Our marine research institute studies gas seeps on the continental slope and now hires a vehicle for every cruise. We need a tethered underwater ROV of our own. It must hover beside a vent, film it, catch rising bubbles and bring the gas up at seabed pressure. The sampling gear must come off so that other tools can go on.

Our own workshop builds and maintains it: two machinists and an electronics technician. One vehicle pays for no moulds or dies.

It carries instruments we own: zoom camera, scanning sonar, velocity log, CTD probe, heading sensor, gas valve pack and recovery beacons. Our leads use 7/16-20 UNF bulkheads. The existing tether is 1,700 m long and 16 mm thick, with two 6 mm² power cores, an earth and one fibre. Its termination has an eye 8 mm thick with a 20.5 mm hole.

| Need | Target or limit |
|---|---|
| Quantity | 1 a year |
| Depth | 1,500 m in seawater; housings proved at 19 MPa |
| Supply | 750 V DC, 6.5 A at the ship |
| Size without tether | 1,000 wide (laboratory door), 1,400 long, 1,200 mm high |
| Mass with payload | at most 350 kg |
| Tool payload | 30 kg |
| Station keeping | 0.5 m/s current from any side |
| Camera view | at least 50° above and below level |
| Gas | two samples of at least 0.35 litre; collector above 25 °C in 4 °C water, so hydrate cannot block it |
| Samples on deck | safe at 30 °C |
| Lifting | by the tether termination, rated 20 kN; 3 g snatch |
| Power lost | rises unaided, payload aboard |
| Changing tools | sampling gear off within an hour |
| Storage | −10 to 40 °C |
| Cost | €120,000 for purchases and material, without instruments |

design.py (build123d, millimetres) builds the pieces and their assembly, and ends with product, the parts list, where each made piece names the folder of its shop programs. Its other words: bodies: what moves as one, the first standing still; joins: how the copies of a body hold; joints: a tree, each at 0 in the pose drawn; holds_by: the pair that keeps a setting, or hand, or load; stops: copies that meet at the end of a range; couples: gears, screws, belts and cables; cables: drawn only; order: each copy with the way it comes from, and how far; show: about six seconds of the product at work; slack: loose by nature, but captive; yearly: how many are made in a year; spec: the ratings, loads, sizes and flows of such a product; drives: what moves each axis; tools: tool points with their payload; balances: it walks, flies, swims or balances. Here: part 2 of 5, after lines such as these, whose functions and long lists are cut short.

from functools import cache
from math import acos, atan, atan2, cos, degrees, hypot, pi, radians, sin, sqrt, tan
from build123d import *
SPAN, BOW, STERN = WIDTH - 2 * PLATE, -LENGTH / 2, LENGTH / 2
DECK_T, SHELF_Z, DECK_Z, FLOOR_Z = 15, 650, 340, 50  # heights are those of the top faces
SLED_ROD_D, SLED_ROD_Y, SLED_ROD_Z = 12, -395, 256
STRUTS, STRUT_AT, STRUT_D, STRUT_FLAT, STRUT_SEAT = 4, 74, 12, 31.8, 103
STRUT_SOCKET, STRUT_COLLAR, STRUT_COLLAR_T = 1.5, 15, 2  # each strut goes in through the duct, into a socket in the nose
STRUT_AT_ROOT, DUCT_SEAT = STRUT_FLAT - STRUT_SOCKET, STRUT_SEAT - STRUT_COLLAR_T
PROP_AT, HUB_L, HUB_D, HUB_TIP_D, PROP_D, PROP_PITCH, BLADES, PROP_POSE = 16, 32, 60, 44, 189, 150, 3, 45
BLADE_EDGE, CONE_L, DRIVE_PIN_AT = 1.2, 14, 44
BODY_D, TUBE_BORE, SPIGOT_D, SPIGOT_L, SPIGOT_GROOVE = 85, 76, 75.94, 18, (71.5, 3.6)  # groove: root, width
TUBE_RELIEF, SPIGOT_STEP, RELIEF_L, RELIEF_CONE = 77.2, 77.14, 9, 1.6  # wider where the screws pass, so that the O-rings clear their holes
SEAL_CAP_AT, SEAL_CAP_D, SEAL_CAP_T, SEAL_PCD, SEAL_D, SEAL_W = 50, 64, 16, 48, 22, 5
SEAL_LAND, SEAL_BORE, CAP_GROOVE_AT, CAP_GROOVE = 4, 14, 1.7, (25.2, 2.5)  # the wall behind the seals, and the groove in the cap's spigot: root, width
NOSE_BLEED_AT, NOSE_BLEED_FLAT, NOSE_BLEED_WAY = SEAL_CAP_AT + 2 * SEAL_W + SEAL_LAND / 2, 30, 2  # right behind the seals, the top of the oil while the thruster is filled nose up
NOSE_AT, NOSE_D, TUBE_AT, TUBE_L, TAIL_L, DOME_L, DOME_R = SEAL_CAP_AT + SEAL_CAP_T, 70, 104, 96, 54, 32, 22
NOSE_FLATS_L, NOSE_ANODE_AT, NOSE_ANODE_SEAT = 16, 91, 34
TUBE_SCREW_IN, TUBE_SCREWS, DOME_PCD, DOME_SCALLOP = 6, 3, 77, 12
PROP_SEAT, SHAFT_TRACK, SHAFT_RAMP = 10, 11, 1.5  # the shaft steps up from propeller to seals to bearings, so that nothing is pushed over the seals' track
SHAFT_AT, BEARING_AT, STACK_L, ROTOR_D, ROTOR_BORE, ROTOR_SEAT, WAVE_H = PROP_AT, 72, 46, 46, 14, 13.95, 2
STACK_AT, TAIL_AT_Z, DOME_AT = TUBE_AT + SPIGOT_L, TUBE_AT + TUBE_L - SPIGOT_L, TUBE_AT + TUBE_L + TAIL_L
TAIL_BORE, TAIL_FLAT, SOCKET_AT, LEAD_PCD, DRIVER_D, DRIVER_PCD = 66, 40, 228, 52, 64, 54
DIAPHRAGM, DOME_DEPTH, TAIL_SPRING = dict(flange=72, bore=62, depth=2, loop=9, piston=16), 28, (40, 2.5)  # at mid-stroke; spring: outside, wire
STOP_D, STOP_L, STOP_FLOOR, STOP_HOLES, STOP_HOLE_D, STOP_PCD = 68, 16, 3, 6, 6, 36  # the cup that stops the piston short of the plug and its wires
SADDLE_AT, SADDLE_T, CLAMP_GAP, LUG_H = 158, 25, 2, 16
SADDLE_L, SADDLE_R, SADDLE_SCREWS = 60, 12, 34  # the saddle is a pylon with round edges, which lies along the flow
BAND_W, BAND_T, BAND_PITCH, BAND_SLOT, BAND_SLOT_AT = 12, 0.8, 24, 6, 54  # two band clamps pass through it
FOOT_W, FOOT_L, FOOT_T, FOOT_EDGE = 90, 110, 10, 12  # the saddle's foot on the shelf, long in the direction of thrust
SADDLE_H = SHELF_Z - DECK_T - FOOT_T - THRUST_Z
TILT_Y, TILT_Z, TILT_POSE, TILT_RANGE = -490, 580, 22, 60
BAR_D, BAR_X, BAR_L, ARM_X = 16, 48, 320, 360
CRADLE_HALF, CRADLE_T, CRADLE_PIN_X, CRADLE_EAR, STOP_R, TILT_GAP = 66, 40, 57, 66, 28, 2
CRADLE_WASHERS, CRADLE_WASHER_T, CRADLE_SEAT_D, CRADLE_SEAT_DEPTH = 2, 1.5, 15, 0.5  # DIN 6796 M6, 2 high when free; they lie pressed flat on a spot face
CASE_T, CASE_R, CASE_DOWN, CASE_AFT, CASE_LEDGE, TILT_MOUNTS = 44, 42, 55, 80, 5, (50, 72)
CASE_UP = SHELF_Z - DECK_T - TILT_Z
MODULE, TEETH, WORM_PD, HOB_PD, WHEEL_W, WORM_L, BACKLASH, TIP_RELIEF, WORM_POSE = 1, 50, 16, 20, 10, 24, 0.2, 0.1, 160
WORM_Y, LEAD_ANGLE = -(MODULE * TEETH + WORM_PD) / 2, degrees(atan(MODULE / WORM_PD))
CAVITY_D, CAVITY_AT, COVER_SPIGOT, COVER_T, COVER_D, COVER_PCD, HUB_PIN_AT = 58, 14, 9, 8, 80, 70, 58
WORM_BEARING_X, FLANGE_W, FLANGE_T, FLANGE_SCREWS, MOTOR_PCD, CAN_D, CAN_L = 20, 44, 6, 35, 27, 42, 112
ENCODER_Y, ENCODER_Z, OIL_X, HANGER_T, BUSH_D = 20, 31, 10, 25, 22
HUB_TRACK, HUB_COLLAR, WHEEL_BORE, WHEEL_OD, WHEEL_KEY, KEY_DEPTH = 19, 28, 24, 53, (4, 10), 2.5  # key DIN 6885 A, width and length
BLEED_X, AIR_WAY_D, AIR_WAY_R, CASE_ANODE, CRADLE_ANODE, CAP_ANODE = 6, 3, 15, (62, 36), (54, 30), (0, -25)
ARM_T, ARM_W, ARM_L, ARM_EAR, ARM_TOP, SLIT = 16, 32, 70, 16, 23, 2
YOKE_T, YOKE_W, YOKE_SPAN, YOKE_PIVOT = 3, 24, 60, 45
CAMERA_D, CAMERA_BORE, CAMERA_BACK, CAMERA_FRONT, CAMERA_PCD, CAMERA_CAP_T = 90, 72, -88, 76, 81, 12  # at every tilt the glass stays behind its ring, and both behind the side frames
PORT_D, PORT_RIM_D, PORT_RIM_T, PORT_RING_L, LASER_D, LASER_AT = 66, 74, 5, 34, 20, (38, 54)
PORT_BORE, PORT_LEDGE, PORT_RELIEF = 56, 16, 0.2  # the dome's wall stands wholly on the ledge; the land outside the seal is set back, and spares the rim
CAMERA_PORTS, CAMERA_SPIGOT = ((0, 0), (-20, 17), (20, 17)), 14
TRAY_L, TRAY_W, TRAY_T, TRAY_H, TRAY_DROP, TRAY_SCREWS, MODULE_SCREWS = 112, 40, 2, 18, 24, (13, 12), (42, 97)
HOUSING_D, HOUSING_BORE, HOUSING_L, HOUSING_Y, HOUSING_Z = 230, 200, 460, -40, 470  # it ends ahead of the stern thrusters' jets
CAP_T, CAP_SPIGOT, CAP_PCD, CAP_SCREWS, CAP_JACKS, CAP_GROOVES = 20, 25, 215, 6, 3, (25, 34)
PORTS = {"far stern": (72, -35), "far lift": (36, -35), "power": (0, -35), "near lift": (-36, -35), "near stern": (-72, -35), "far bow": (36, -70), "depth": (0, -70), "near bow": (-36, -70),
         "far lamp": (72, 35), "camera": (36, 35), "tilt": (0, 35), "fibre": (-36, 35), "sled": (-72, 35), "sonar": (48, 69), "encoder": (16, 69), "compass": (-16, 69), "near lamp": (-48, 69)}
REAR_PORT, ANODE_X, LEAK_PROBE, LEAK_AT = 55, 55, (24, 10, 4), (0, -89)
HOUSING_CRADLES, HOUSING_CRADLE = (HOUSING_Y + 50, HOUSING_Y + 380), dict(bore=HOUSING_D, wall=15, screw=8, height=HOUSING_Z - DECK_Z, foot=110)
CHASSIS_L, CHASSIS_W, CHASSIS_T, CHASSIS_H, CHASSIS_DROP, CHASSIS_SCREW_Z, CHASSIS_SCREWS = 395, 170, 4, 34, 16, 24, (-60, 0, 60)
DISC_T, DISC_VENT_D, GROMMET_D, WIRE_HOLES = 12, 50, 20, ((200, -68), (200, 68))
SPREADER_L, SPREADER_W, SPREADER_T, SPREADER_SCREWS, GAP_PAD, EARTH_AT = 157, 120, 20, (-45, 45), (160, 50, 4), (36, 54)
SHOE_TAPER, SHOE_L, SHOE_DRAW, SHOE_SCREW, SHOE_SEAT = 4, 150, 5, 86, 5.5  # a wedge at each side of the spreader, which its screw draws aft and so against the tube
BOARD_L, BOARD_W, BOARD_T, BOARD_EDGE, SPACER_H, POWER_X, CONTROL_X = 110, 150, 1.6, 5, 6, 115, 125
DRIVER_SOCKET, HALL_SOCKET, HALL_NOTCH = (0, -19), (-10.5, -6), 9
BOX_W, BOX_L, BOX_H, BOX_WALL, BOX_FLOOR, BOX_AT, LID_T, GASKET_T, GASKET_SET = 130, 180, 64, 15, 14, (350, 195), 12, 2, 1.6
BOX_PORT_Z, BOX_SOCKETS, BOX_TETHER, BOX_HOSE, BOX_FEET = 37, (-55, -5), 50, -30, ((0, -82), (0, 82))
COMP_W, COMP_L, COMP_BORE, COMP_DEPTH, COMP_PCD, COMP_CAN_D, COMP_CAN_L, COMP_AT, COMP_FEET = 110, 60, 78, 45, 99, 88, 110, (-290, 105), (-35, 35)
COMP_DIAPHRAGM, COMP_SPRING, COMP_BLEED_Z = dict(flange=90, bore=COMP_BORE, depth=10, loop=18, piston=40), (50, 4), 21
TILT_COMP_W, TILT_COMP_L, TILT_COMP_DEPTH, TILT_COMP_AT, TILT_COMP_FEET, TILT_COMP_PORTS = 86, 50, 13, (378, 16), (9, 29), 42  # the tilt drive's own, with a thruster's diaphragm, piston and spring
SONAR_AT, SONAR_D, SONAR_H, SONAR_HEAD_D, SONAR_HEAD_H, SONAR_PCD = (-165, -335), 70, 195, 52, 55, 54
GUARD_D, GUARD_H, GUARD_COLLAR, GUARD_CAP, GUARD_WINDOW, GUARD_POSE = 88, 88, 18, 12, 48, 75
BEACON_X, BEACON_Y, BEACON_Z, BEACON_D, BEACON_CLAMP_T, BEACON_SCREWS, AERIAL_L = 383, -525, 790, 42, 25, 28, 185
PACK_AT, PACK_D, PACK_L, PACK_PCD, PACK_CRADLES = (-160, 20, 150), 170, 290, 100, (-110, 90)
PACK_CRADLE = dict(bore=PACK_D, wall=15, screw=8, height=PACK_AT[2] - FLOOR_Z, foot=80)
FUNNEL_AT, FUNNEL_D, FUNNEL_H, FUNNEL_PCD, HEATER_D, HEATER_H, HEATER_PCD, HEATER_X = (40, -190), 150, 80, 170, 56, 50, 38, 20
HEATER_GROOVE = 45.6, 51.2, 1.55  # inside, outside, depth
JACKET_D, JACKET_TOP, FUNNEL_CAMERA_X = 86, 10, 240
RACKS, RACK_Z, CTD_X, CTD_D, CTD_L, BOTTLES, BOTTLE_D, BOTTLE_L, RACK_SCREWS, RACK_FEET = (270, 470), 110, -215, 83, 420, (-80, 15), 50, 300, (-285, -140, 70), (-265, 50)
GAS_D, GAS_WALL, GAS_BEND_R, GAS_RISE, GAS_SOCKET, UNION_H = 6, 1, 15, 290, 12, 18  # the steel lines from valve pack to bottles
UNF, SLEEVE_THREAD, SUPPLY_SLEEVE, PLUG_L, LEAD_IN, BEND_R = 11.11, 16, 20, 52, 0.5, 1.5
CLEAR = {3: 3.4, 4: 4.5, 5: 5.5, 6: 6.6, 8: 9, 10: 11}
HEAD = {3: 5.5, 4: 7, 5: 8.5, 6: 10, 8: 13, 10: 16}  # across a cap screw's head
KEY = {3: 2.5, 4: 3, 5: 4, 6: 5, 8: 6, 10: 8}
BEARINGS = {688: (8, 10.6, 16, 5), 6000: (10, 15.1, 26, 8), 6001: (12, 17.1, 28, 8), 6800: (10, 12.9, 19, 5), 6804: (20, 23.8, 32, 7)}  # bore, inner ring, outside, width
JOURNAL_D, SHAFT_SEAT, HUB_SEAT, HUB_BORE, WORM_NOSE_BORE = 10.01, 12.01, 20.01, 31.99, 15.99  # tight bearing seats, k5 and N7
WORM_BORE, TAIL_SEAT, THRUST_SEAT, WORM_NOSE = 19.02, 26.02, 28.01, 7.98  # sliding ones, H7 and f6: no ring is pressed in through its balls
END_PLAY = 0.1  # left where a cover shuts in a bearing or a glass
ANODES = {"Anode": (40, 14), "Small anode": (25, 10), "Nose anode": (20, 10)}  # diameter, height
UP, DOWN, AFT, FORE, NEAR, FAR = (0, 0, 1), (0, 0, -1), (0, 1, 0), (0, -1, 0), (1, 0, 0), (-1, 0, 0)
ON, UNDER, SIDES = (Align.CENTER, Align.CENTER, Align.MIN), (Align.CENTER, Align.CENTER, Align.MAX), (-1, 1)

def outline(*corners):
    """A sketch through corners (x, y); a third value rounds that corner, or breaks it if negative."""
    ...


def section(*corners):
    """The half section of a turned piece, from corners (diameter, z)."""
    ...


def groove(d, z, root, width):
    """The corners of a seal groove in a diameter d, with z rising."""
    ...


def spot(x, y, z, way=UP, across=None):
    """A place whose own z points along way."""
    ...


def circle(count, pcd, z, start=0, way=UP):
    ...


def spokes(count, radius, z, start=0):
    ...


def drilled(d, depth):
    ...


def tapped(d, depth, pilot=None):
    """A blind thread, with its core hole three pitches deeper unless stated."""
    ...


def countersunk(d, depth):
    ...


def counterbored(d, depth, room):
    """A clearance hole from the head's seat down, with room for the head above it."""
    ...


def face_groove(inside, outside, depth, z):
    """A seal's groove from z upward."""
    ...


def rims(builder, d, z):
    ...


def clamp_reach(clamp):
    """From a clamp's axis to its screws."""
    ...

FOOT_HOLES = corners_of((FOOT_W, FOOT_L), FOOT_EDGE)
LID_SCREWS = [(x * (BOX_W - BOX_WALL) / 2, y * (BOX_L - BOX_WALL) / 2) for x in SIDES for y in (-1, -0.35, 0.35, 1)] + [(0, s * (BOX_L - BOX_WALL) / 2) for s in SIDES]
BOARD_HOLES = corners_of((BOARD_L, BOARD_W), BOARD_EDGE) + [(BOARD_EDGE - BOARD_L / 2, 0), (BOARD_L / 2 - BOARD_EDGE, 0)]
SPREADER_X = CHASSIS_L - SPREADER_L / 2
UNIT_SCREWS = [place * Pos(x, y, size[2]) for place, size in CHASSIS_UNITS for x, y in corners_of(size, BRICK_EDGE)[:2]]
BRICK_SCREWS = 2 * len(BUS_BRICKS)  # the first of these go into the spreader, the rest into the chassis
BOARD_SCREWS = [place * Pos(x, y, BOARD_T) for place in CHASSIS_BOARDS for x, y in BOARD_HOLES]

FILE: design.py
def make_propeller_cone():
    with BuildPart() as cone:
        revolve(section((11.5, 0), (22, 0, 4), (HUB_TIP_D, CONE_L - 1), (HUB_TIP_D, CONE_L), (CLEAR[6], CONE_L), (CLEAR[6], 9), (11.5, 9)))
    return cone.part


TRACK_END = NOSE_AT - SHAFT_AT


def make_thruster_shaft():
    clip, shoulder, seat, journal = BEARING_AT - 1.15 - SHAFT_AT, BEARING_AT + 16 - SHAFT_AT, STACK_AT - SHAFT_AT, TAIL_AT_Z - SHAFT_AT
    with BuildPart() as shaft:
        revolve(section((0, 0), (PROP_SEAT, 0, -0.5), (PROP_SEAT, HUB_L), (SHAFT_TRACK, HUB_L + SHAFT_RAMP), (SHAFT_TRACK, TRACK_END), (SHAFT_SEAT, TRACK_END + SHAFT_RAMP),
                        *groove(SHAFT_SEAT, clip, 11.5, 1.1), (SHAFT_SEAT, shoulder), (16.5, shoulder), (16.5, seat), (ROTOR_SEAT, seat), (ROTOR_SEAT, seat + STACK_L),
                        (13, seat + STACK_L + 2), (13, journal), (JOURNAL_D, journal), (JOURNAL_D, journal + 9, -0.5), (0, journal + 9)))
        with Locations(spot(0, 0, 0, DOWN)):
            tapped(6, 14)
        with Locations(spot(PROP_SEAT / 2, 0, DRIVE_PIN_AT - SHAFT_AT, NEAR)):
            drilled(4, PROP_SEAT)
    return shaft.part


NOSE_BLEED_PORT, NOSE_ANODE = spot(0, NOSE_BLEED_FLAT, NOSE_BLEED_AT - SEAL_CAP_AT, AFT), spot(0, NOSE_ANODE_SEAT, NOSE_ANODE_AT - NOSE_AT, AFT)


def make_seal_cap():
    end, seals = BEARING_AT - SEAL_CAP_AT - END_PLAY, 2 * SEAL_W
    with BuildPart() as cap:
        revolve(section((SEAL_D, 0, -0.5), (SEAL_CAP_D, 0, -1.5), (SEAL_CAP_D, SEAL_CAP_T), (27.95, SEAL_CAP_T), *groove(27.95, SEAL_CAP_T + CAP_GROOVE_AT, *CAP_GROOVE), (27.95, end, -0.3),
                        (SEAL_D, end), (SEAL_D, seals + SEAL_LAND), (SEAL_BORE, seals + SEAL_LAND), (SEAL_BORE, seals), (SEAL_D, seals)))
        with Locations((0, NOSE_BLEED_FLAT)):
            Box(SEAL_CAP_D, 5, SEAL_CAP_T, align=(Align.CENTER, Align.MIN, Align.MIN), mode=Mode.SUBTRACT)
        with Locations(NOSE_BLEED_PORT):
            tapped(4, 10)
            drilled(NOSE_BLEED_WAY, NOSE_BLEED_FLAT)
        with Locations(*circle(4, SEAL_PCD, SEAL_CAP_T - 2.5, 45, DOWN)):
            counterbored(5, 3, SEAL_CAP_T)
    return cap.part


STEP_L = RELIEF_L - 0.4


def make_nose():
    step, seat = TUBE_AT - NOSE_AT, BEARING_AT + 16 - NOSE_AT
    end = step + SPIGOT_L
    with BuildPart() as nose:
        revolve(section((THRUST_SEAT, 0, -0.8), (NOSE_D, 0, -1), (NOSE_D, NOSE_FLATS_L + 2), (BODY_D, step - 6, 12), (BODY_D, step), (SPIGOT_STEP, step), (SPIGOT_STEP, step + STEP_L), (SPIGOT_D, step + STEP_L + RELIEF_CONE),
                        *groove(SPIGOT_D, step + 11.4, *SPIGOT_GROOVE), (SPIGOT_D, end, -0.8), (66, end), (66, end - 8), (23, end - 8), (23, seat), (THRUST_SEAT, seat)))
        with PolarLocations(STRUT_FLAT, STRUTS):
            Box(10, 40, NOSE_FLATS_L, align=(Align.MIN, Align.CENTER, Align.MIN), mode=Mode.SUBTRACT)
        with Locations(*spokes(STRUTS, STRUT_FLAT, STRUT_AT - NOSE_AT)):
            drilled(STRUT_D, STRUT_SOCKET)
        with Locations(*spokes(STRUTS, STRUT_AT_ROOT, STRUT_AT - NOSE_AT)):
            tapped(5, 9)
        with Locations(*circle(4, SEAL_PCD, 0, 45, DOWN)):
            tapped(5, 9.5)
        with Locations(NOSE_ANODE):
            Cylinder(ANODES["Nose anode"][0] / 2 + 0.5, 10, align=ON, mode=Mode.SUBTRACT)
            tapped(6, 12)
        with Locations(*spokes(TUBE_SCREWS, SPIGOT_STEP / 2, step + TUBE_SCREW_IN, 90)):
            tapped(4, 8)
    return nose.part


def make_motor_tube():
    with BuildPart() as tube:
        revolve(section((TUBE_BORE, RELIEF_L + RELIEF_CONE), (TUBE_RELIEF, RELIEF_L), (TUBE_RELIEF, 0, -0.5), (BODY_D, 0, -0.3), (BODY_D, TUBE_L, -0.3),
                        (TUBE_RELIEF, TUBE_L, -0.5), (TUBE_RELIEF, TUBE_L - RELIEF_L), (TUBE_BORE, TUBE_L - RELIEF_L - RELIEF_CONE)))
        with Locations(*[p for z in (TUBE_SCREW_IN, TUBE_L - TUBE_SCREW_IN) for p in spokes(TUBE_SCREWS, BODY_D / 2, z, 90)]):
            countersunk(4, 6)
    return tube.part


def make_tail():
    end, socket, seat = SPIGOT_L + TAIL_L, SOCKET_AT - TAIL_AT_Z, BEARINGS[6000][3] + WAVE_H
    with BuildPart() as tail:
        revolve(section((0, 12), (21, 12), (21, seat), (TAIL_SEAT, seat), (TAIL_SEAT, 0, -0.5), (SPIGOT_D, 0, -0.8), *groove(SPIGOT_D, 3, *SPIGOT_GROOVE), (SPIGOT_D, SPIGOT_L - STEP_L - RELIEF_CONE),
                        (SPIGOT_STEP, SPIGOT_L - STEP_L), (SPIGOT_STEP, SPIGOT_L), (BODY_D, SPIGOT_L), (BODY_D, end), (STOP_D, end, -0.3), (STOP_D, end - STOP_L), (TAIL_BORE, end - STOP_L), (TAIL_BORE, SPIGOT_L), (0, SPIGOT_L)))
        with Locations(*[(0, s * (TAIL_FLAT + 5), end) for s in SIDES]):
            Box(40, 10, end - socket + 12, align=UNDER, mode=Mode.SUBTRACT)
        with Locations(spot(0, -TAIL_FLAT, socket, FORE)):
            drilled(UNF, 10)
        with Locations(spot(0, TAIL_FLAT, socket, AFT)):
            drilled(8, 10)
        with Locations(*circle(2, LEAD_PCD, SPIGOT_L)):
            drilled(8, SPIGOT_L)
        with Locations(*circle(3, DRIVER_PCD, SPIGOT_L, 30)):
            tapped(3, 6)
        with Locations(*circle(4, DOME_PCD, end, 45)):
            tapped(3, 9)
        with Locations(*spokes(TUBE_SCREWS, SPIGOT_STEP / 2, SPIGOT_L - TUBE_SCREW_IN, 90)):
            tapped(4, 8)
    return tail.part


def make_piston_stop():
    """The diaphragm's flange shuts it in; the oil passes through its floor."""
    d, bore, end = STOP_D - 0.15, DIAPHRAGM["bore"], STOP_L - END_PLAY
    with BuildPart() as stop:
        revolve(section((0, 0), (d, 0), (d, end), (bore, end, -0.5), (bore, STOP_FLOOR), (0, STOP_FLOOR)))
        with Locations(*circle(STOP_HOLES, STOP_PCD, 0)):
            Hole(STOP_HOLE_D / 2)
    return stop.part


@cache
def make_tail_dome():
    flange, bore = DIAPHRAGM["flange"], DIAPHRAGM["bore"]
    with BuildPart() as dome:
        revolve(section((flange + 0.4, 0), (BODY_D, 0, -0.3), (BODY_D, DOME_L, DOME_R), (6, DOME_L), (6, DOME_DEPTH), (TAIL_SPRING[0] + 1, DOME_DEPTH), (TAIL_SPRING[0] + 1, DOME_DEPTH - 2),
                        (bore, DOME_DEPTH - 2), (bore, 1.2, -0.5), (flange + 0.4, 1.2)))
        with Locations(*circle(4, DOME_PCD, 9, 45)):
            drilled(CLEAR[3], 9)
            Cylinder(DOME_SCALLOP / 2, DOME_L, align=ON, mode=Mode.SUBTRACT)
    return dome.part


def piston(diaphragm, spring):
    """It leaves 5 all round for the diaphragm to roll in."""
    d, length = diaphragm["bore"] - 10, diaphragm["piston"]
    with BuildPart() as cup:
        revolve(section((0, 0), (d, 0, 2), (d, length, -0.5), (spring[0] + 1, length, -0.5), (spring[0] + 1, 3), (0, 3)))
    return cup.part


def make_tail_piston():
    return piston(DIAPHRAGM, TAIL_SPRING)


def coil(spring, length):
    with BuildPart() as turns:
        Cylinder(spring[0] / 2, length, align=ON)
        Hole(spring[0] / 2 - spring[1])
    return turns.part


TAIL_SPRING_L, COMP_SPRING_L = DOME_DEPTH + DIAPHRAGM["depth"] - 4, COMP_CAN_L - 6 + COMP_DIAPHRAGM["depth"] - 4


def make_tail_spring():
    return coil(TAIL_SPRING, TAIL_SPRING_L)


def make_driver_board():
    with BuildPart() as board:
        Cylinder(DRIVER_D / 2, BOARD_T, align=ON)
        with Locations(*circle(3, DRIVER_PCD, 0, 30)):
            Hole(3.2 / 2)
        with BuildSketch():
            with Locations((-DRIVER_D / 2, 0)):
                SlotCenterToCenter(DRIVER_D - LEAD_PCD, HALL_NOTCH)
        extrude(amount=BOARD_T, mode=Mode.SUBTRACT)
    return board.part


# ---- Split clamps: the bore is on z, the foot toward +y
def cradle(clamp):
    reach, foot, height = clamp_reach(clamp), clamp["foot"] + 15, clamp["height"]
    half, split = reach + 1.5 * clamp["screw"], CLAMP_GAP / 2
    with BuildPart() as block:
        extrude(outline((-half, split), (half, split), (half, 35, 10), (foot, height), (-foot, height), (-half, 35, 10)), SADDLE_T / 2, both=True)
        Hole(clamp["bore"] / 2)
        with Locations(*[spot(s * reach, split, 0, FORE) for s in SIDES]):
            tapped(clamp["screw"], 2.5 * clamp["screw"])
        with Locations(*[spot(s * clamp["foot"], height, 0, AFT) for s in SIDES]):
            tapped(8, 22)
    return block.part


def strap(rings, screws, size):
    """The cap of a clamp over rings (x, bore, wall)."""
    left, right, top = min(screws) - 1.5 * size, max(screws) + 1.5 * size, -CLAMP_GAP / 2 - LUG_H
    with BuildPart() as cap:
        with BuildSketch() as face:
            for x, bore, wall in rings:
                with Locations((x, 0)):
                    Circle(bore / 2 + wall)
            with Locations((left, top)):
                Rectangle(right - left, -top, align=Align.MIN)
            with Locations((0, -CLAMP_GAP / 2)):
                Rectangle(1000, 500, align=(Align.CENTER, Align.MIN), mode=Mode.SUBTRACT)
            fillet([v for v in face.vertices() if abs(v.Y - top) < 0.01 and left + 1 < v.X < right - 1], 6.5)
            for x, bore, _ in rings:
                with Locations((x, 0)):
                    Circle(bore / 2, mode=Mode.SUBTRACT)
        extrude(amount=SADDLE_T / 2, both=True)
        with Locations(*[spot(x, top, 0, FORE) for x in screws]):
            drilled(CLEAR[size], LUG_H)
    return cap.part


def clamp_cap(clamp):
    return strap([(0, clamp["bore"], clamp["wall"])], [s * clamp_reach(clamp) for s in SIDES], clamp["screw"])


def saddle_section():
    with BuildSketch(Plane.XZ) as bar:
        RectangleRounded(SADDLE_T, SADDLE_L, SADDLE_R)
    return bar.sketch


def band_slots():
    with BuildSketch(Plane.YZ) as slots:
        with Locations(*[(BAND_SLOT_AT + BAND_SLOT / 2, s * BAND_PITCH / 2) for s in SIDES]):
            SlotCenterToCenter(BAND_W, BAND_SLOT, rotation=90)
    return slots.sketch


def make_saddle():
    with BuildPart() as pylon:
        extrude(saddle_section(), -SADDLE_H)
        Cylinder(BODY_D / 2, SADDLE_L, mode=Mode.SUBTRACT)
        extrude(band_slots(), SADDLE_T, both=True, mode=Mode.SUBTRACT)
        with Locations(*[spot(0, SADDLE_H, s * SADDLE_SCREWS / 2, AFT) for s in SIDES]):
            tapped(8, 22)
    return pylon.part


def make_saddle_foot():
    with BuildPart() as foot:
        with BuildSketch():
            RectangleRounded(FOOT_W, FOOT_L, FOOT_EDGE)
        extrude(amount=-FOOT_T)
        with Locations(*FOOT_HOLES):
            Hole(CLEAR[8] / 2)
        with Locations(*[(0, s * SADDLE_SCREWS / 2) for s in SIDES]):
            countersunk(8, FOOT_T)
    return foot.part


def make_housing_cradle():
    return cradle(HOUSING_CRADLE)


def make_housing_strap():
    return clamp_cap(HOUSING_CRADLE)


def make_pack_cradle():
    return cradle(PACK_CRADLE)


def make_pack_strap():
    return clamp_cap(PACK_CRADLE)


RACK_RINGS = [(CTD_X, CTD_D, 12), *[(x, BOTTLE_D, 12) for x in BOTTLES]]


def make_rack():
    left, right, split, height = min(RACK_SCREWS) - 12, max(RACK_SCREWS) + 12, CLAMP_GAP / 2, RACK_Z - FLOOR_Z
    with BuildPart() as rack:
        extrude(outline((left, split), (right, split), (right, height), (left, height)), SADDLE_T / 2, both=True)
        for x, bore, _ in RACK_RINGS:
            with Locations((x, 0)):
                Hole(bore / 2)
        with Locations(*[spot(x, split, 0, FORE) for x in RACK_SCREWS], *[spot(x, height, 0, AFT) for x in RACK_FEET]):
            tapped(8, 22)
    return rack.part


def make_rack_strap():
    return strap(RACK_RINGS, RACK_SCREWS, 8)


# ---- Tilt unit
FLANGE_HOLES = [(sx * FLANGE_SCREWS / 2, sy * FLANGE_SCREWS / 2) for sx in SIDES for sy in SIDES]
MOTOR_FACE, AIR_WAY = spot(CASE_R, WORM_Y, CASE_T / 2, NEAR, UP), (0, -AIR_WAY_R)  # the air way leads from the top of the motor can to the wheel's room
ENCODER_PORT, OIL_PORT = spot(CASE_AFT, ENCODER_Y, ENCODER_Z, NEAR), spot(OIL_X, -CASE_DOWN, CASE_T / 2, FORE)
BLEED_PORT = spot(BLEED_X, CASE_UP, CASE_T / 2, AFT)


def make_tilt_case():
    with BuildPart() as case:
        extrude(outline((-CASE_R, -CASE_DOWN, 12), (CASE_R, -CASE_DOWN), (CASE_R, CASE_LEDGE, 9), (CASE_AFT, CASE_LEDGE), (CASE_AFT, CASE_UP), (-CASE_R, CASE_UP, 40)), CASE_T)
        revolve(section((0, 0), (30, 0), (30, 5), (28, 5), (28, 7), (HUB_BORE, 7), (HUB_BORE, CAVITY_AT), (CAVITY_D, CAVITY_AT), (CAVITY_D, CASE_T), (0, CASE_T)), mode=Mode.SUBTRACT)
        chamfer([e for d, z in ((30, 0), (HUB_BORE, CAVITY_AT), (CAVITY_D, CASE_T)) for e in rims(case, d, z)], LEAD_IN)
        with Locations(*circle(4, COVER_PCD, CASE_T)):
            tapped(4, 7.5)
        with Locations(MOTOR_FACE):
            drilled(WORM_BORE, CASE_R + WORM_BEARING_X)
            drilled(WORM_NOSE_BORE, CASE_R + WORM_BEARING_X + 5)
            drilled(13, CASE_R + WORM_BEARING_X + 8)
            with Locations(AIR_WAY):
                drilled(AIR_WAY_D, CASE_R - 18)
            with Locations(*FLANGE_HOLES):
                tapped(3, 8)
        with Locations(ENCODER_PORT):
            tapped(UNF, 12, 17)
            drilled(6, CASE_AFT - 10)
        with Locations(OIL_PORT):
            drilled(10, CASE_DOWN + WORM_Y)
        with Locations(BLEED_PORT):
            tapped(8, 13, CASE_UP - 24)
        with Locations((*CASE_ANODE, CASE_T)):
            tapped(6, 12)
        with Locations(*[spot(x, CASE_UP, CASE_T / 2, AFT) for x in TILT_MOUNTS]):
            tapped(6, 17)
    return case.part


def make_tilt_cover():
    spigot, end = CAVITY_D - 0.04, COVER_SPIGOT + COVER_T
    with BuildPart() as cover:
        revolve(section((HUB_BORE, 0, -0.4), (spigot, 0, -0.5), *groove(spigot, 3, CAVITY_D - 3.2, 2.8), (spigot, COVER_SPIGOT), (COVER_D, COVER_SPIGOT), (COVER_D, end, -1), (30, end, -0.4), (30, end - 5), (28, end - 5), (28, 7 + END_PLAY), (HUB_BORE, 7 + END_PLAY)))
        with Locations(*circle(4, COVER_PCD, end)):
            drilled(CLEAR[4], COVER_T)
    return cover.part


WHEEL_AT, HUB_END = (CASE_T - WHEEL_W) / 2, HUB_PIN_AT + 7
KEY_SEAT = spot(WHEEL_BORE / 2 - KEY_DEPTH, 0, WHEEL_AT + WHEEL_KEY[1] / 2 + 0.5, NEAR, UP)


def key_outline():
    with BuildSketch() as key:
        SlotOverall(*WHEEL_KEY[::-1])
    return key.sketch


def hub_ramps():
    """From each seal's track to the bearing seat beside it, which is larger."""
    return ((HUB_TRACK, 5.5), (HUB_SEAT, 6.5)), ((HUB_SEAT, CASE_T - 1.5), (HUB_TRACK, CASE_T))


def hub_blank():
    inner, outer, seat, ramps = CAVITY_AT, CASE_T - COVER_SPIGOT, WHEEL_BORE + 0.03, hub_ramps()
    return section((BAR_D, 0, -0.3), (HUB_TRACK, 0, -0.5), *ramps[0], (HUB_SEAT, inner), (23.6, inner), (23.6, inner + 1), (HUB_COLLAR, inner + 1), (HUB_COLLAR, WHEEL_AT), (seat, WHEEL_AT),
                   (seat, WHEEL_AT + WHEEL_W), (23.6, WHEEL_AT + WHEEL_W + 1), (23.6, outer), (HUB_SEAT, outer), *ramps[1], (HUB_TRACK, HUB_END, -0.5), (BAR_D, HUB_END, -0.3))


def make_tilt_hub():
    with BuildPart() as hub:
        revolve(hub_blank())
        extrude(KEY_SEAT * key_outline(), WHEEL_KEY[0], mode=Mode.SUBTRACT)
        with Locations(spot(HUB_TRACK / 2, 0, HUB_PIN_AT, NEAR)):
            drilled(5, HUB_TRACK)
    return hub.part


WORM_TAIL, WORM_COLLAR, WORM_ROOT, WORM_GAP = 36, 12.6, WORM_PD - 2.5 * MODULE, pi * MODULE / 2 - 2.5 * MODULE * tan(radians(20))


def worm_blank():
    """Both ends of the thread are chamfered at 45 degrees to below its root, so that it runs out without a feather edge."""
    tip, seat, half = WORM_PD + 2 * MODULE, WORM_BEARING_X, WORM_L / 2
    crest = half - (tip - WORM_COLLAR) / 2
    return section((0, -seat - 5), (WORM_NOSE, -seat - 5, -0.4), (WORM_NOSE, -seat), (10.4, -seat), (10.4, -half), (WORM_COLLAR, -half), (tip, -crest), (tip, crest), (WORM_COLLAR, half), (WORM_COLLAR, seat),
                   (JOURNAL_D, seat), (JOURNAL_D, WORM_TAIL, -0.4), (0, WORM_TAIL))


def make_worm():
    lead, tip = pi * MODULE, WORM_PD + 2 * MODULE
    flare = (tip + 1 - WORM_ROOT) / 2 * tan(radians(20))
    gap = section((WORM_ROOT, -WORM_GAP / 2), (tip + 1, -WORM_GAP / 2 - flare), (tip + 1, WORM_GAP / 2 + flare), (WORM_ROOT, WORM_GAP / 2))
    turn = sweep(gap, Helix(lead, lead, WORM_PD / 2), is_frenet=True)
    with BuildPart() as worm:
        revolve(worm_blank())
        for k in range(-5, 5):
            add(Pos(0, 0, k * lead) * turn, mode=Mode.SUBTRACT)
        with Locations((0, 0, WORM_TAIL)):
            Box(12, 3, 7, align=UNDER, mode=Mode.SUBTRACT)
    return worm.part


FLANGE_PILOT, FLANGE_SPIGOT, FLANGE_GROOVE = 18.95, CASE_R - WORM_BEARING_X - 5 - END_PLAY, (35.2, 39.2, 1.15)  # groove: inside, outside, depth
OIL_WAY_DEPTH = 1.5


def oil_way():
    """Lets the oil under the motor's face into the can."""
    with BuildSketch(Plane.XY.offset(FLANGE_T)) as way:
        SlotOverall(33.8, 4, rotation=90)
    return way.sketch


def make_motor_flange():
    with BuildPart() as flange:
        with BuildSketch():
            RectangleRounded(FLANGE_W, FLANGE_W, 3)
        extrude(amount=FLANGE_T)
        Cylinder(FLANGE_PILOT / 2, FLANGE_SPIGOT, align=UNDER)
        Hole(15 / 2)
        for z in (0, FLANGE_T - FLANGE_GROOVE[2]):
            face_groove(*FLANGE_GROOVE, z)
        extrude(oil_way(), -OIL_WAY_DEPTH, mode=Mode.SUBTRACT)
        with Locations(*FLANGE_HOLES):
            Hole(CLEAR[3] / 2)
        with Locations(AIR_WAY):
            Hole(AIR_WAY_D / 2)
        with Locations(*circle(2, MOTOR_PCD, 0, 0, DOWN)):
            countersunk(3, FLANGE_T)
    return flange.part


def make_motor_can():
    with BuildPart() as can:
        with BuildSketch():
            RectangleRounded(FLANGE_W, FLANGE_W, 3)
        extrude(amount=FLANGE_T)
        revolve(section((0, 0), (CAN_D, 0), (CAN_D, CAN_L, -1.5), (0, CAN_L)))
        with Locations(spot(0, 0, 0, DOWN)):
            drilled(34, CAN_L - 10)
        with Locations((0, 0, CAN_L)):
            drilled(UNF, 10)
        with Locations(*FLANGE_HOLES):
            Hole(CLEAR[3] / 2)
    return can.part


def make_tilt_hanger():
    sweep_angle = 2 * (TILT_RANGE - degrees(0.5 / STOP_R))
    with BuildPart() as hanger:
        extrude(outline((-CASE_R, -25, 24), (25, -25, 24), (CASE_AFT, CASE_UP - 28, 9), (CASE_AFT, CASE_UP), (-CASE_R, CASE_UP, 40)), HANGER_T)
        Hole(BUSH_D / 2)
        chamfer(rims(hanger, BUSH_D, HANGER_T), LEAD_IN)
        with BuildSketch():
            SlotArc(Edge.make_circle(STOP_R, start_angle=90 - sweep_angle / 2, end_angle=90 + sweep_angle / 2), 7)
        extrude(amount=HANGER_T, mode=Mode.SUBTRACT)
        with Locations(*[spot(x, CASE_UP, HANGER_T / 2, AFT) for x in TILT_MOUNTS]):
            tapped(6, 17)
    return hanger.part


def make_tilt_bush():
    collar = TILT_GAP - 1.3  # in the cold the shelf shrinks, and brings the hanger 0.65 nearer to the cradle
    with BuildPart() as bush:
        revolve(section((BAR_D + 0.2, 0, -0.4), (BUSH_D + 0.08, 0, -0.6), (BUSH_D + 0.08, HANGER_T), (30, HANGER_T), (30, HANGER_T + collar), (BAR_D + 0.2, HANGER_T + collar, -0.4)))
    return bush.part


BAR_PINS = (CRADLE_PIN_X - BAR_X, CRADLE_HALF + TILT_GAP + HUB_PIN_AT - BAR_X)


def make_tilt_bar():
    with BuildPart() as bar:
        revolve(section((0, 0), (BAR_D - 0.04, 0, -0.8), (BAR_D - 0.04, BAR_L, -0.8), (0, BAR_L)))
        with Locations(*[spot(BAR_D / 2, 0, z, NEAR) for z in BAR_PINS]):
            drilled(5, BAR_D)
    return bar.part


CRADLE_EAR_HALF, CRADLE_TOP = 22, LASER_AT[1] + 18
CRADLE_SEAT = spot(CRADLE_EAR_HALF - CRADLE_SEAT_DEPTH, 8 - CRADLE_EAR, 0, NEAR)


def cradle_outline():
    half, ear = CRADLE_HALF, CRADLE_EAR_HALF
    edge = [(ear, -CRADLE_EAR, 3), (ear, -50, 9), (half, -24, 6), (half, STOP_R + 12, 6), (LASER_AT[0] + 14, CRADLE_TOP, 10), (LASER_AT[0] - 14, CRADLE_TOP, 10), (14, 56, 9)]
    return outline(*edge, *[(-x, *rest) for x, *rest in edge[::-1]])

def make_camera_cradle():
    half, ear = CRADLE_HALF, CRADLE_EAR_HALF
    with BuildPart() as block:
        extrude(cradle_outline(), CRADLE_T / 2, both=True)
        Hole(CAMERA_D / 2)
        chamfer(rims(block, CAMERA_D, CRADLE_T / 2), LEAD_IN)
        Box(SLIT, CRADLE_EAR, CRADLE_T, align=(Align.CENTER, Align.MAX, Align.CENTER), mode=Mode.SUBTRACT)
        with Locations(*[(s * LASER_AT[0], LASER_AT[1]) for s in SIDES]):
            Hole(LASER_D / 2)
        with Locations(*[spot(s * LASER_AT[0], CRADLE_TOP, 0, AFT) for s in SIDES]):
            drilled(4, CRADLE_TOP - LASER_AT[1])
        with Locations(spot(half, 0, 0, NEAR)):
            drilled(BAR_D, 2 * half)
        with Locations(*[(s * CRADLE_PIN_X, 0) for s in SIDES]):
            Hole(5 / 2)
        with Locations(spot(-half, STOP_R, 0, FAR)):
            drilled(6, 12)
        with Locations(spot(*CRADLE_ANODE, -CRADLE_T / 2, DOWN)):
            tapped(6, 12)
        with Locations(CRADLE_SEAT):
            Cylinder(CRADLE_SEAT_D / 2, ear, align=ON, mode=Mode.SUBTRACT)
            drilled(CLEAR[6], ear)
            drilled(6, 2 * ear)
    return block.part


def arm_outline():
    half = ARM_W / 2
    return outline((-9, -ARM_L), (9, -ARM_L), (half, -14, 20), (half, ARM_TOP, 2), (-half, ARM_TOP, 2), (-half, -14, 20))


def lamp_arm(bore):
    half = ARM_W / 2
    with BuildPart() as arm:
        extrude(arm_outline(), ARM_T / 2, both=True)
        Hole(bore / 2)
        Box(SLIT, ARM_W, ARM_T, align=(Align.CENTER, Align.MIN, Align.CENTER), mode=Mode.SUBTRACT)
        with Locations(spot(half, ARM_EAR, 0, NEAR)):
            drilled(CLEAR[5], half)
            drilled(5, ARM_W)
        with Locations(spot(0, -ARM_L, 0, FORE)):
            tapped(6, 14)
    return arm.part


def make_lamp_arm():
    return lamp_arm(BAR_D)


def make_sled_arm():
    return lamp_arm(SLED_ROD_D)


def channel(left, right, t, heights):
    """The section of a sheet on z = 0 whose ends are bent up to these heights, with an inner radius of BEND_R thicknesses."""
    low, high = heights
    start = [(left + t, t, BEND_R * t), (left + t, low), (left, low), (left, 0, BEND_R * t + t)]
    end = [(right, 0, BEND_R * t + t), (right, high), (right - t, high), (right - t, t, BEND_R * t)] if high else [(right, 0), (right, t)]
    return Plane.XZ * outline(*start, *end)


def make_lamp_yoke():
    half = YOKE_SPAN / 2 + YOKE_T
    with BuildPart() as yoke:
        extrude(channel(-half, half, YOKE_T, (YOKE_PIVOT, YOKE_PIVOT)), YOKE_W / 2, both=True)
        with Locations(*[spot(s * half, 0, YOKE_PIVOT, (s, 0, 0)) for s in SIDES]):
            Cylinder(YOKE_W / 2, YOKE_T, align=UNDER)
            drilled(CLEAR[5], YOKE_T)
        Hole(CLEAR[6] / 2)
    return yoke.part


# ---- Camera
CAMERA_L, PORT_GROOVE = CAMERA_FRONT - CAMERA_BACK, (66.8, 72.4, 1.55)  # groove: inside, outside, depth
RING_SEAT = CAMERA_L - PORT_RELIEF


def camera_blank():
    (inside, outside, _), ledge = PORT_GROOVE, CAMERA_L - PORT_LEDGE
    return section((CAMERA_BORE, 0, -0.8), (CAMERA_D, 0, -0.5), (CAMERA_D, RING_SEAT, -0.5), (outside - 1, RING_SEAT), (inside + 1, CAMERA_L), (PORT_BORE, CAMERA_L), (PORT_BORE, ledge), (CAMERA_BORE, ledge))


def make_camera_housing():
    with BuildPart() as housing:
        revolve(camera_blank())
        face_groove(*PORT_GROOVE, CAMERA_L - PORT_GROOVE[2])
        with Locations(*circle(4, CAMERA_PCD, 0, 45, DOWN), *circle(4, CAMERA_PCD, RING_SEAT, 45)):
            tapped(4, 10)
    return housing.part


def make_port_ring():
    """It holds the dome by its rim, and stands round it as a guard."""
    recess = PORT_RELIEF + PORT_RIM_T + END_PLAY
    with BuildPart() as ring:
        revolve(section((PORT_RIM_D + 1, 0), (CAMERA_D + 4, 0, -0.5), (CAMERA_D + 4, PORT_RING_L, -2), (PORT_D + 2, PORT_RING_L, -1), (PORT_D + 2, recess), (PORT_RIM_D + 1, recess)))
        with Locations(*circle(4, CAMERA_PCD, 12, 45)):
            counterbored(4, 12, PORT_RING_L)
    return ring.part


TRAY_HOLES = [(s * TRAY_SCREWS[0], TRAY_SCREWS[1] - TRAY_DROP) for s in SIDES]


def make_camera_cap():
    spigot, end = CAMERA_BORE - 0.06, CAMERA_CAP_T + CAMERA_SPIGOT
    with BuildPart() as cap:
        revolve(section((0, 0), (CAMERA_D, 0, -0.5), (CAMERA_D, CAMERA_CAP_T), (spigot, CAMERA_CAP_T), *groove(spigot, CAMERA_CAP_T + 5, CAMERA_BORE - 4, 3.6), (spigot, end, -0.8), (0, end)))
        with Locations(*circle(4, CAMERA_PCD, 0, 45, DOWN)):
            drilled(CLEAR[4], CAMERA_CAP_T)
        with Locations(*[spot(x, y, 0, DOWN) for x, y in CAMERA_PORTS]):
            tapped(UNF, 13, end)
        with Locations(spot(*CAP_ANODE, 0, DOWN)):
            tapped(6, 12)
        with Locations(*[(x, y, end) for x, y in TRAY_HOLES]):
            tapped(3, 8)
    return cap.part


def make_camera_tray():
    with BuildPart() as tray:
        extrude(channel(0, TRAY_L, TRAY_T, (TRAY_H, 0)), TRAY_W / 2, both=True)
        with Locations(*[spot(0, s * TRAY_SCREWS[0], TRAY_SCREWS[1], FAR) for s in SIDES]):
            drilled(CLEAR[3], TRAY_T)
        with Locations(*[(x, 0) for x in MODULE_SCREWS]):
            Hole(CLEAR[3] / 2)
    return tray.part


# ---- Main housing
CAP_L, CAP_ANODE_SEATS = CAP_T + CAP_SPIGOT, [spot(s * ANODE_X, 0, 0, DOWN) for s in SIDES]
CHASSIS_HOLES = [(x, CHASSIS_SCREW_Z - CHASSIS_DROP) for x in CHASSIS_SCREWS]
SPREADER_HOLES = [(x, -SPREADER_T / 2 - CHASSIS_DROP) for x in SPREADER_SCREWS]
SHOE_HOLES = [(s * SHOE_SCREW, -SPREADER_T / 2 - CHASSIS_DROP) for s in SIDES]


def make_housing_tube():
    with BuildPart() as tube:
        revolve(section((HOUSING_BORE, 0, -1.5), (HOUSING_D, 0, -0.5), (HOUSING_D, HOUSING_L, -0.5), (HOUSING_BORE, HOUSING_L, -1.5)))
        with Locations(*circle(CAP_SCREWS, CAP_PCD, 0, 0, DOWN), *circle(CAP_SCREWS, CAP_PCD, HOUSING_L)):
            tapped(6, 17)
    return tube.part


def end_cap(ports):
    spigot = HOUSING_BORE - 0.1
    with BuildPart() as cap:
        revolve(section((0, 0), (HOUSING_D, 0, -1), (HOUSING_D, CAP_T), (spigot, CAP_T), *[c for z in CAP_GROOVES for c in groove(spigot, z, HOUSING_BORE - 5.6, 4.8)], (spigot, CAP_L, -1.5), (0, CAP_L)))
        with Locations(*circle(CAP_SCREWS, CAP_PCD, 0, 0, DOWN)):
            drilled(CLEAR[6], CAP_T)
        with Locations(*circle(CAP_JACKS, CAP_PCD, 0, 30, DOWN)):  # the cap's own screws jack it off through these
            drilled(6, CAP_T)
        with Locations(*[spot(x, y, 0, DOWN) for x, y in ports]):
            tapped(UNF, 13, CAP_L)
        with Locations(*CAP_ANODE_SEATS):
            tapped(6, 14)
    return cap.part


def make_front_cap():
    with BuildPart() as cap:
        add(end_cap(PORTS.values()))
        with Locations(*[(x, y, CAP_L) for x, y in CHASSIS_HOLES]):
            tapped(5, 12)
    return cap.part


def make_rear_cap():
    return end_cap([(0, s * REAR_PORT) for s in SIDES])


def make_chassis():
    with BuildPart() as chassis:
        extrude(channel(0, CHASSIS_L, CHASSIS_T, (CHASSIS_H, CHASSIS_H)), CHASSIS_W / 2, both=True)
        with Locations(*[spot(x, y, CHASSIS_SCREW_Z, way) for x, way in ((0, FAR), (CHASSIS_L, NEAR)) for y in CHASSIS_SCREWS]):
            drilled(CLEAR[5], CHASSIS_T)
        with Locations(*WIRE_HOLES):
            Hole(GROMMET_D / 2)
        with Locations(*[(p.position.X, p.position.Y) for p in UNIT_SCREWS[BRICK_SCREWS:] + BOARD_SCREWS]):
            Hole(3 / 2)
        with Locations(EARTH_AT):
            Hole(4 / 2)
    return chassis.part


def spreader_edge(x):
    """Half the spreader's width, which grows toward the heat disc; x runs aft from its middle."""
    return SPREADER_W / 2 + (x + SPREADER_L / 2) * tan(radians(SHOE_TAPER))


def make_heat_spreader():
    """Lies under the chassis, and leads the converters' 185 W sideways to the shoes and aft to the heat disc, all through thermal grease."""
    with BuildPart() as spreader:
        extrude(outline(*[(end * SPREADER_L / 2, s * spreader_edge(end * SPREADER_L / 2)) for end, s in ((-1, -1), (1, -1), (1, 1), (-1, 1))]), -SPREADER_T)
        with Locations(*[spot(p.position.X - SPREADER_X, p.position.Y, -SPREADER_T, DOWN) for p in UNIT_SCREWS[:BRICK_SCREWS]]):
            tapped(3, 6)
        with Locations(*[spot(SPREADER_L / 2, y, -SPREADER_T / 2, NEAR) for y in SPREADER_SCREWS]):
            tapped(6, 16)
    return spreader.part


SHOE_ENDS = SPREADER_L / 2 - SHOE_DRAW - SHOE_L, SPREADER_L / 2 - SHOE_DRAW


@cache
def make_far_shoe():
    """Lies as the spreader does; its outer face has the radius of the tube's bore."""
    with BuildPart() as shoe:
        extrude(outline(*[(x, spreader_edge(x)) for x in SHOE_ENDS], *[(x, HOUSING_BORE / 2) for x in SHOE_ENDS[::-1]]), -SPREADER_T)
        with Locations(spot(0, 0, CHASSIS_DROP, NEAR, UP)):
            Cylinder(HOUSING_BORE / 2, SPREADER_L, mode=Mode.INTERSECT)
        with Locations(spot(SHOE_ENDS[1], SHOE_SCREW, -SPREADER_T / 2, NEAR)):
            tapped(6, 24)
    return shoe.part


def make_near_shoe():
    with BuildPart() as shoe:
        add(make_far_shoe())
        mirror(about=Plane.XZ, mode=Mode.REPLACE)
    return shoe.part


def make_heat_disc():
    with BuildPart() as disc:
        revolve(section((0, 0), (HOUSING_BORE - 0.2, 0, -1), (HOUSING_BORE - 0.2, DISC_T, -1), (0, DISC_T)))
        with Locations(*[(0, s * REAR_PORT) for s in SIDES]):
            Hole(DISC_VENT_D / 2)
        with Locations(*CHASSIS_HOLES):
            Hole(5 / 2)
        with Locations(*[(x, y, DISC_T) for x, y in SPREADER_HOLES]):
            countersunk(6, DISC_T)
        with Locations(*[(x, y, SHOE_SEAT) for x, y in SHOE_HOLES]):
            counterbored(6, SHOE_SEAT, DISC_T)
    return disc.part


def chassis_board():
    with BuildPart() as board:
        Box(BOARD_L, BOARD_W, BOARD_T, align=ON)
        with Locations(*BOARD_HOLES):
            Hole(3.2 / 2)
    return board.part


def make_power_board():
    return chassis_board()


def make_control_board():
    return chassis_board()


# ---- Oil system
BOX_SOCKET_PORTS = [spot(-BOX_W / 2, y, BOX_PORT_Z, FAR) for y in BOX_SOCKETS]
BOX_TETHER_PORT, BOX_HOSE_PORT = spot(-BOX_W / 2, BOX_TETHER, BOX_PORT_Z, FAR), spot(BOX_HOSE, -BOX_L / 2, BOX_PORT_Z, FORE)
BOX_FILL_PORT, COMP_BLEED_PORT = spot(0, BOX_L / 2, BOX_PORT_Z, AFT), spot(0, COMP_W / 2, COMP_BLEED_Z, AFT)
BOX_UNITS = [(-5, -30), (5, 40)]  # terminal block, splice tray


def make_junction_box():
    with BuildPart() as box:
        with BuildSketch():
            RectangleRounded(BOX_W, BOX_L, 6)
        extrude(amount=BOX_H)
        with BuildSketch(Plane.XY.offset(BOX_FLOOR)):
            RectangleRounded(BOX_W - 2 * BOX_WALL, BOX_L - 2 * BOX_WALL, 12)
        extrude(amount=BOX_H, mode=Mode.SUBTRACT)
        with Locations(*[(x, y, BOX_H) for x, y in LID_SCREWS]):
            tapped(5, 13)
        with Locations(*[spot(x, y, 0, DOWN) for x, y in BOX_FEET]):
            tapped(8, 22)
        with Locations(*[(x + s * 25, y, BOX_FLOOR) for x, y in BOX_UNITS for s in SIDES]):
            tapped(3, 8)
        for size, ports in ((UNF, BOX_SOCKET_PORTS), (24, [BOX_TETHER_PORT]), (10, [BOX_HOSE_PORT]), (8, [BOX_FILL_PORT])):
            with Locations(*ports):
                drilled(size, BOX_WALL + 1)
    return box.part


def make_box_lid():
    with BuildPart() as lid:
        with BuildSketch():
            RectangleRounded(BOX_W, BOX_L, 6)
            with Locations(*LID_SCREWS):
                Circle(CLEAR[5] / 2, mode=Mode.SUBTRACT)
        extrude(amount=LID_T)
        Hole(8 / 2)
    return lid.part


def make_box_gasket():
    with BuildPart() as gasket:
        with BuildSketch():
            RectangleRounded(BOX_W, BOX_L, 6)
            RectangleRounded(BOX_W - 2 * BOX_WALL, BOX_L - 2 * BOX_WALL, 12, mode=Mode.SUBTRACT)
            with Locations(*LID_SCREWS):
                Circle(CLEAR[5] / 2, mode=Mode.SUBTRACT)
        extrude(amount=GASKET_T)
    return gasket.part


def make_compensator_body():
    with BuildPart() as body:
        with BuildSketch():
            RectangleRounded(COMP_W, COMP_W, 10)
        extrude(amount=COMP_L)
        with Locations((0, 0, COMP_L)):
            drilled(COMP_BORE, COMP_DEPTH)
        Hole(10 / 2)
        with Locations(*circle(6, COMP_PCD, COMP_L)):
            tapped(4, 12)
        with Locations(*[spot(x, -COMP_W / 2, COMP_L / 2, FORE) for x in COMP_FEET]):
            tapped(8, 22)
        with Locations(COMP_BLEED_PORT):
            drilled(8, (COMP_W - COMP_BORE) / 2 + 1)
    return body.part


def make_compensator_can():
    flange, floor = COMP_DIAPHRAGM["flange"], COMP_CAN_L - 6
    with BuildPart() as can:
        revolve(section((flange + 0.4, 0), (COMP_W, 0), (COMP_W, 10, -0.5), (COMP_CAN_D, 10), (COMP_CAN_D, COMP_CAN_L, -3), (20, COMP_CAN_L), (20, floor), (COMP_SPRING[0] + 1, floor), (COMP_SPRING[0] + 1, floor - 4),
                        (COMP_BORE, floor - 4), (COMP_BORE, 1.2, -0.5), (flange + 0.4, 1.2)))
        with Locations(*circle(6, COMP_PCD, 10)):
            drilled(CLEAR[4], 10)
    return can.part


def make_compensator_piston():
    return piston(COMP_DIAPHRAGM, COMP_SPRING)


def make_compensator_spring():
    return coil(COMP_SPRING, COMP_SPRING_L)


TILT_COMP_BLEED, TILT_COMP_FILL = spot(0, TILT_COMP_W / 2, TILT_COMP_PORTS, AFT), spot(-TILT_COMP_W / 2, 0, TILT_COMP_PORTS, FAR)


def make_tilt_compensator():
    """The floor of its bore stops the piston."""
    with BuildPart() as body:
        with BuildSketch():
            RectangleRounded(TILT_COMP_W, TILT_COMP_W, 10)
        extrude(amount=TILT_COMP_L)
        with Locations((0, 0, TILT_COMP_L)):
            drilled(DIAPHRAGM["bore"], TILT_COMP_DEPTH)
        with Locations(spot(0, 0, 0, DOWN)):
            tapped(10, 13, TILT_COMP_L)
        with Locations(*circle(4, DOME_PCD, TILT_COMP_L, 45)):
            tapped(3, 9)
        with Locations(*[spot(0, -TILT_COMP_W / 2, z, FORE) for z in TILT_COMP_FEET]):
            tapped(8, 22)
        with Locations(TILT_COMP_BLEED, TILT_COMP_FILL):
            drilled(8, (TILT_COMP_W - DIAPHRAGM["bore"]) / 2 + 1)
    return body.part


def make_compensator_cap():
    return make_tail_dome()


# ---- Top units
def guard_blank():
    bore, roof = SONAR_D + 0.6, GUARD_H - GUARD_CAP + 2
    return section((bore, 0, -0.5), (GUARD_D, 0), (GUARD_D, GUARD_H, 5), (0, GUARD_H), (0, roof), (bore, roof))


def guard_window(plane):
    with BuildSketch(plane) as window:
        with Locations((0, GUARD_COLLAR)):
            RectangleRounded(GUARD_WINDOW, GUARD_H - GUARD_CAP - GUARD_COLLAR, 5.5, align=(Align.CENTER, Align.MIN))
    return window.sketch


def make_sonar_guard():
    with BuildPart() as guard:
        revolve(guard_blank())
        for plane in (Plane.XZ, Plane.YZ):
            extrude(guard_window(plane), GUARD_D, both=True, mode=Mode.SUBTRACT)
        with Locations(*spokes(2, GUARD_D / 2, GUARD_COLLAR / 2)):
            drilled(4, 12)
    return guard.part


BEACON_REACH, BEACON_EAR, BEACON_TIP = SPAN / 2 - BEACON_X, BEACON_D / 2 + 9, BEACON_D / 2 + 17


def beacon_outline():
    wide = BEACON_D / 2 + 8
    edge = [(BEACON_REACH, 22), (8, wide, 20), (-14, wide, 14), (-BEACON_EAR + 6, 14, 5.5), (-BEACON_TIP, 14, 2)]
    return outline(*edge, *[(x, -y, *rest) for x, y, *rest in edge[::-1]])


def make_beacon_clamp():
    """The bore is on z, the face for the side frame toward +x."""
    with BuildPart() as clamp:
        extrude(beacon_outline(), BEACON_CLAMP_T / 2, both=True)
        Hole(BEACON_D / 2)
        Box(BEACON_TIP, SLIT, BEACON_CLAMP_T, align=(Align.MAX, Align.CENTER, Align.CENTER), mode=Mode.SUBTRACT)
        with Locations(spot(-BEACON_EAR - 1, 14, 0, AFT)):
            drilled(CLEAR[5], 14)
            drilled(5, 28)
        with Locations(*[spot(BEACON_REACH, s * BEACON_SCREWS / 2, 0, NEAR) for s in SIDES]):
            tapped(6, 16)
    return clamp.part


# ---- Gas collector
def make_funnel():
    with BuildPart() as funnel:
        revolve(section((FUNNEL_D, 0), (FUNNEL_PCD + 16, 0), (FUNNEL_PCD + 16, 6), (FUNNEL_D + 2, 6), (HEATER_D + 4, FUNNEL_H - 8), (HEATER_D + 4, FUNNEL_H), (26, FUNNEL_H), (26, FUNNEL_H - 6), (HEATER_D - 3, FUNNEL_H - 6)))
        with Locations(*circle(4, FUNNEL_PCD, 6, 45)):
            drilled(CLEAR[6], 6)
        with Locations(*circle(3, HEATER_PCD, FUNNEL_H, 60)):
            drilled(CLEAR[4], 6)
    return funnel.part


def make_heater_block():
    with BuildPart() as block:
        revolve(section((24, 0, -1), (HEATER_D, 0, -0.5), (HEATER_D, HEATER_H, -1), (10, HEATER_H), (10, HEATER_H - 14), (24, HEATER_H - 14)))
        with Locations(*circle(3, HEATER_PCD, 0, 60, DOWN)):
            tapped(4, 10)
        face_groove(*HEATER_GROOVE, 0)
        with Locations((HEATER_X, 0, HEATER_H)):
            drilled(10, 40)
    return block.part


def make_heater_jacket():
    """Keeps the sea off the block, which then loses about 1.3 W/K: 47 W at 40 C in water of 4 C."""
    bore, top = HEATER_D + 0.4, HEATER_H + JACKET_TOP
    with BuildPart() as jacket:
        revolve(section((bore, 0, -0.5), (JACKET_D, 0), (JACKET_D, top, -3), (18, top), (18, HEATER_H), (bore, HEATER_H)))
        with Locations((HEATER_X, 0, top)):
            drilled(11, JACKET_TOP)
        with Locations(*spokes(2, JACKET_D / 2, HEATER_H / 2, 90)):
            drilled(4, (JACKET_D - HEATER_D) / 2)
    return jacket.part


PACK_BOSS, BOTTLE_Y, VALVE_AT, VALVE_BOSS = PACK_D / 2 + 6, RACKS[0] - 45, -42, 18  # where the unions sit on pack and bottles
GAS_RUN = BOTTLE_Y + VALVE_AT - PACK_AT[1]
GAS_LEGS = [GAS_RISE - z - UNION_H + GAS_SOCKET for z in (PACK_AT[2] + PACK_BOSS, RACK_Z + VALVE_BOSS)]


def make_gas_line():
    """Tube 6 x 1, rated 420 bar; its two legs go down into their unions together."""
    short, long = GAS_LEGS
    with BuildPart() as line:
        with BuildLine() as way:
            FilletPolyline((0, 0, -short), (0, 0, 0), (0, GAS_RUN, 0), (0, GAS_RUN, -long), radius=GAS_BEND_R)
        with BuildSketch(Plane.XY.offset(-short)):
            Circle(GAS_D / 2)
            Circle(GAS_D / 2 - GAS_WALL, mode=Mode.SUBTRACT)
        sweep(path=way.line)
    return line.part


# ---- Bought parts
def drive_socket(size, top, depth):
    with BuildSketch(Plane.XY.offset(top)) as key:
        RegularPolygon(size / 2, 6, major_radius=False)
    extrude(key.sketch, -depth, mode=Mode.SUBTRACT)


def hexagon(flats, z=0):
    with BuildSketch(Plane.XY.offset(z)) as face:
        RegularPolygon(flats / 2, 6, major_radius=False)
    return face.sketch


@cache
def cap_screw(d, length):
    with BuildPart() as screw:
        revolve(section((0, -length), (d, -length, -0.1 * d), (d, 0), (HEAD[d], 0), (HEAD[d], d, -0.1 * d), (0, d)))
        drive_socket(KEY[d], d, 0.55 * d)
    return screw.part
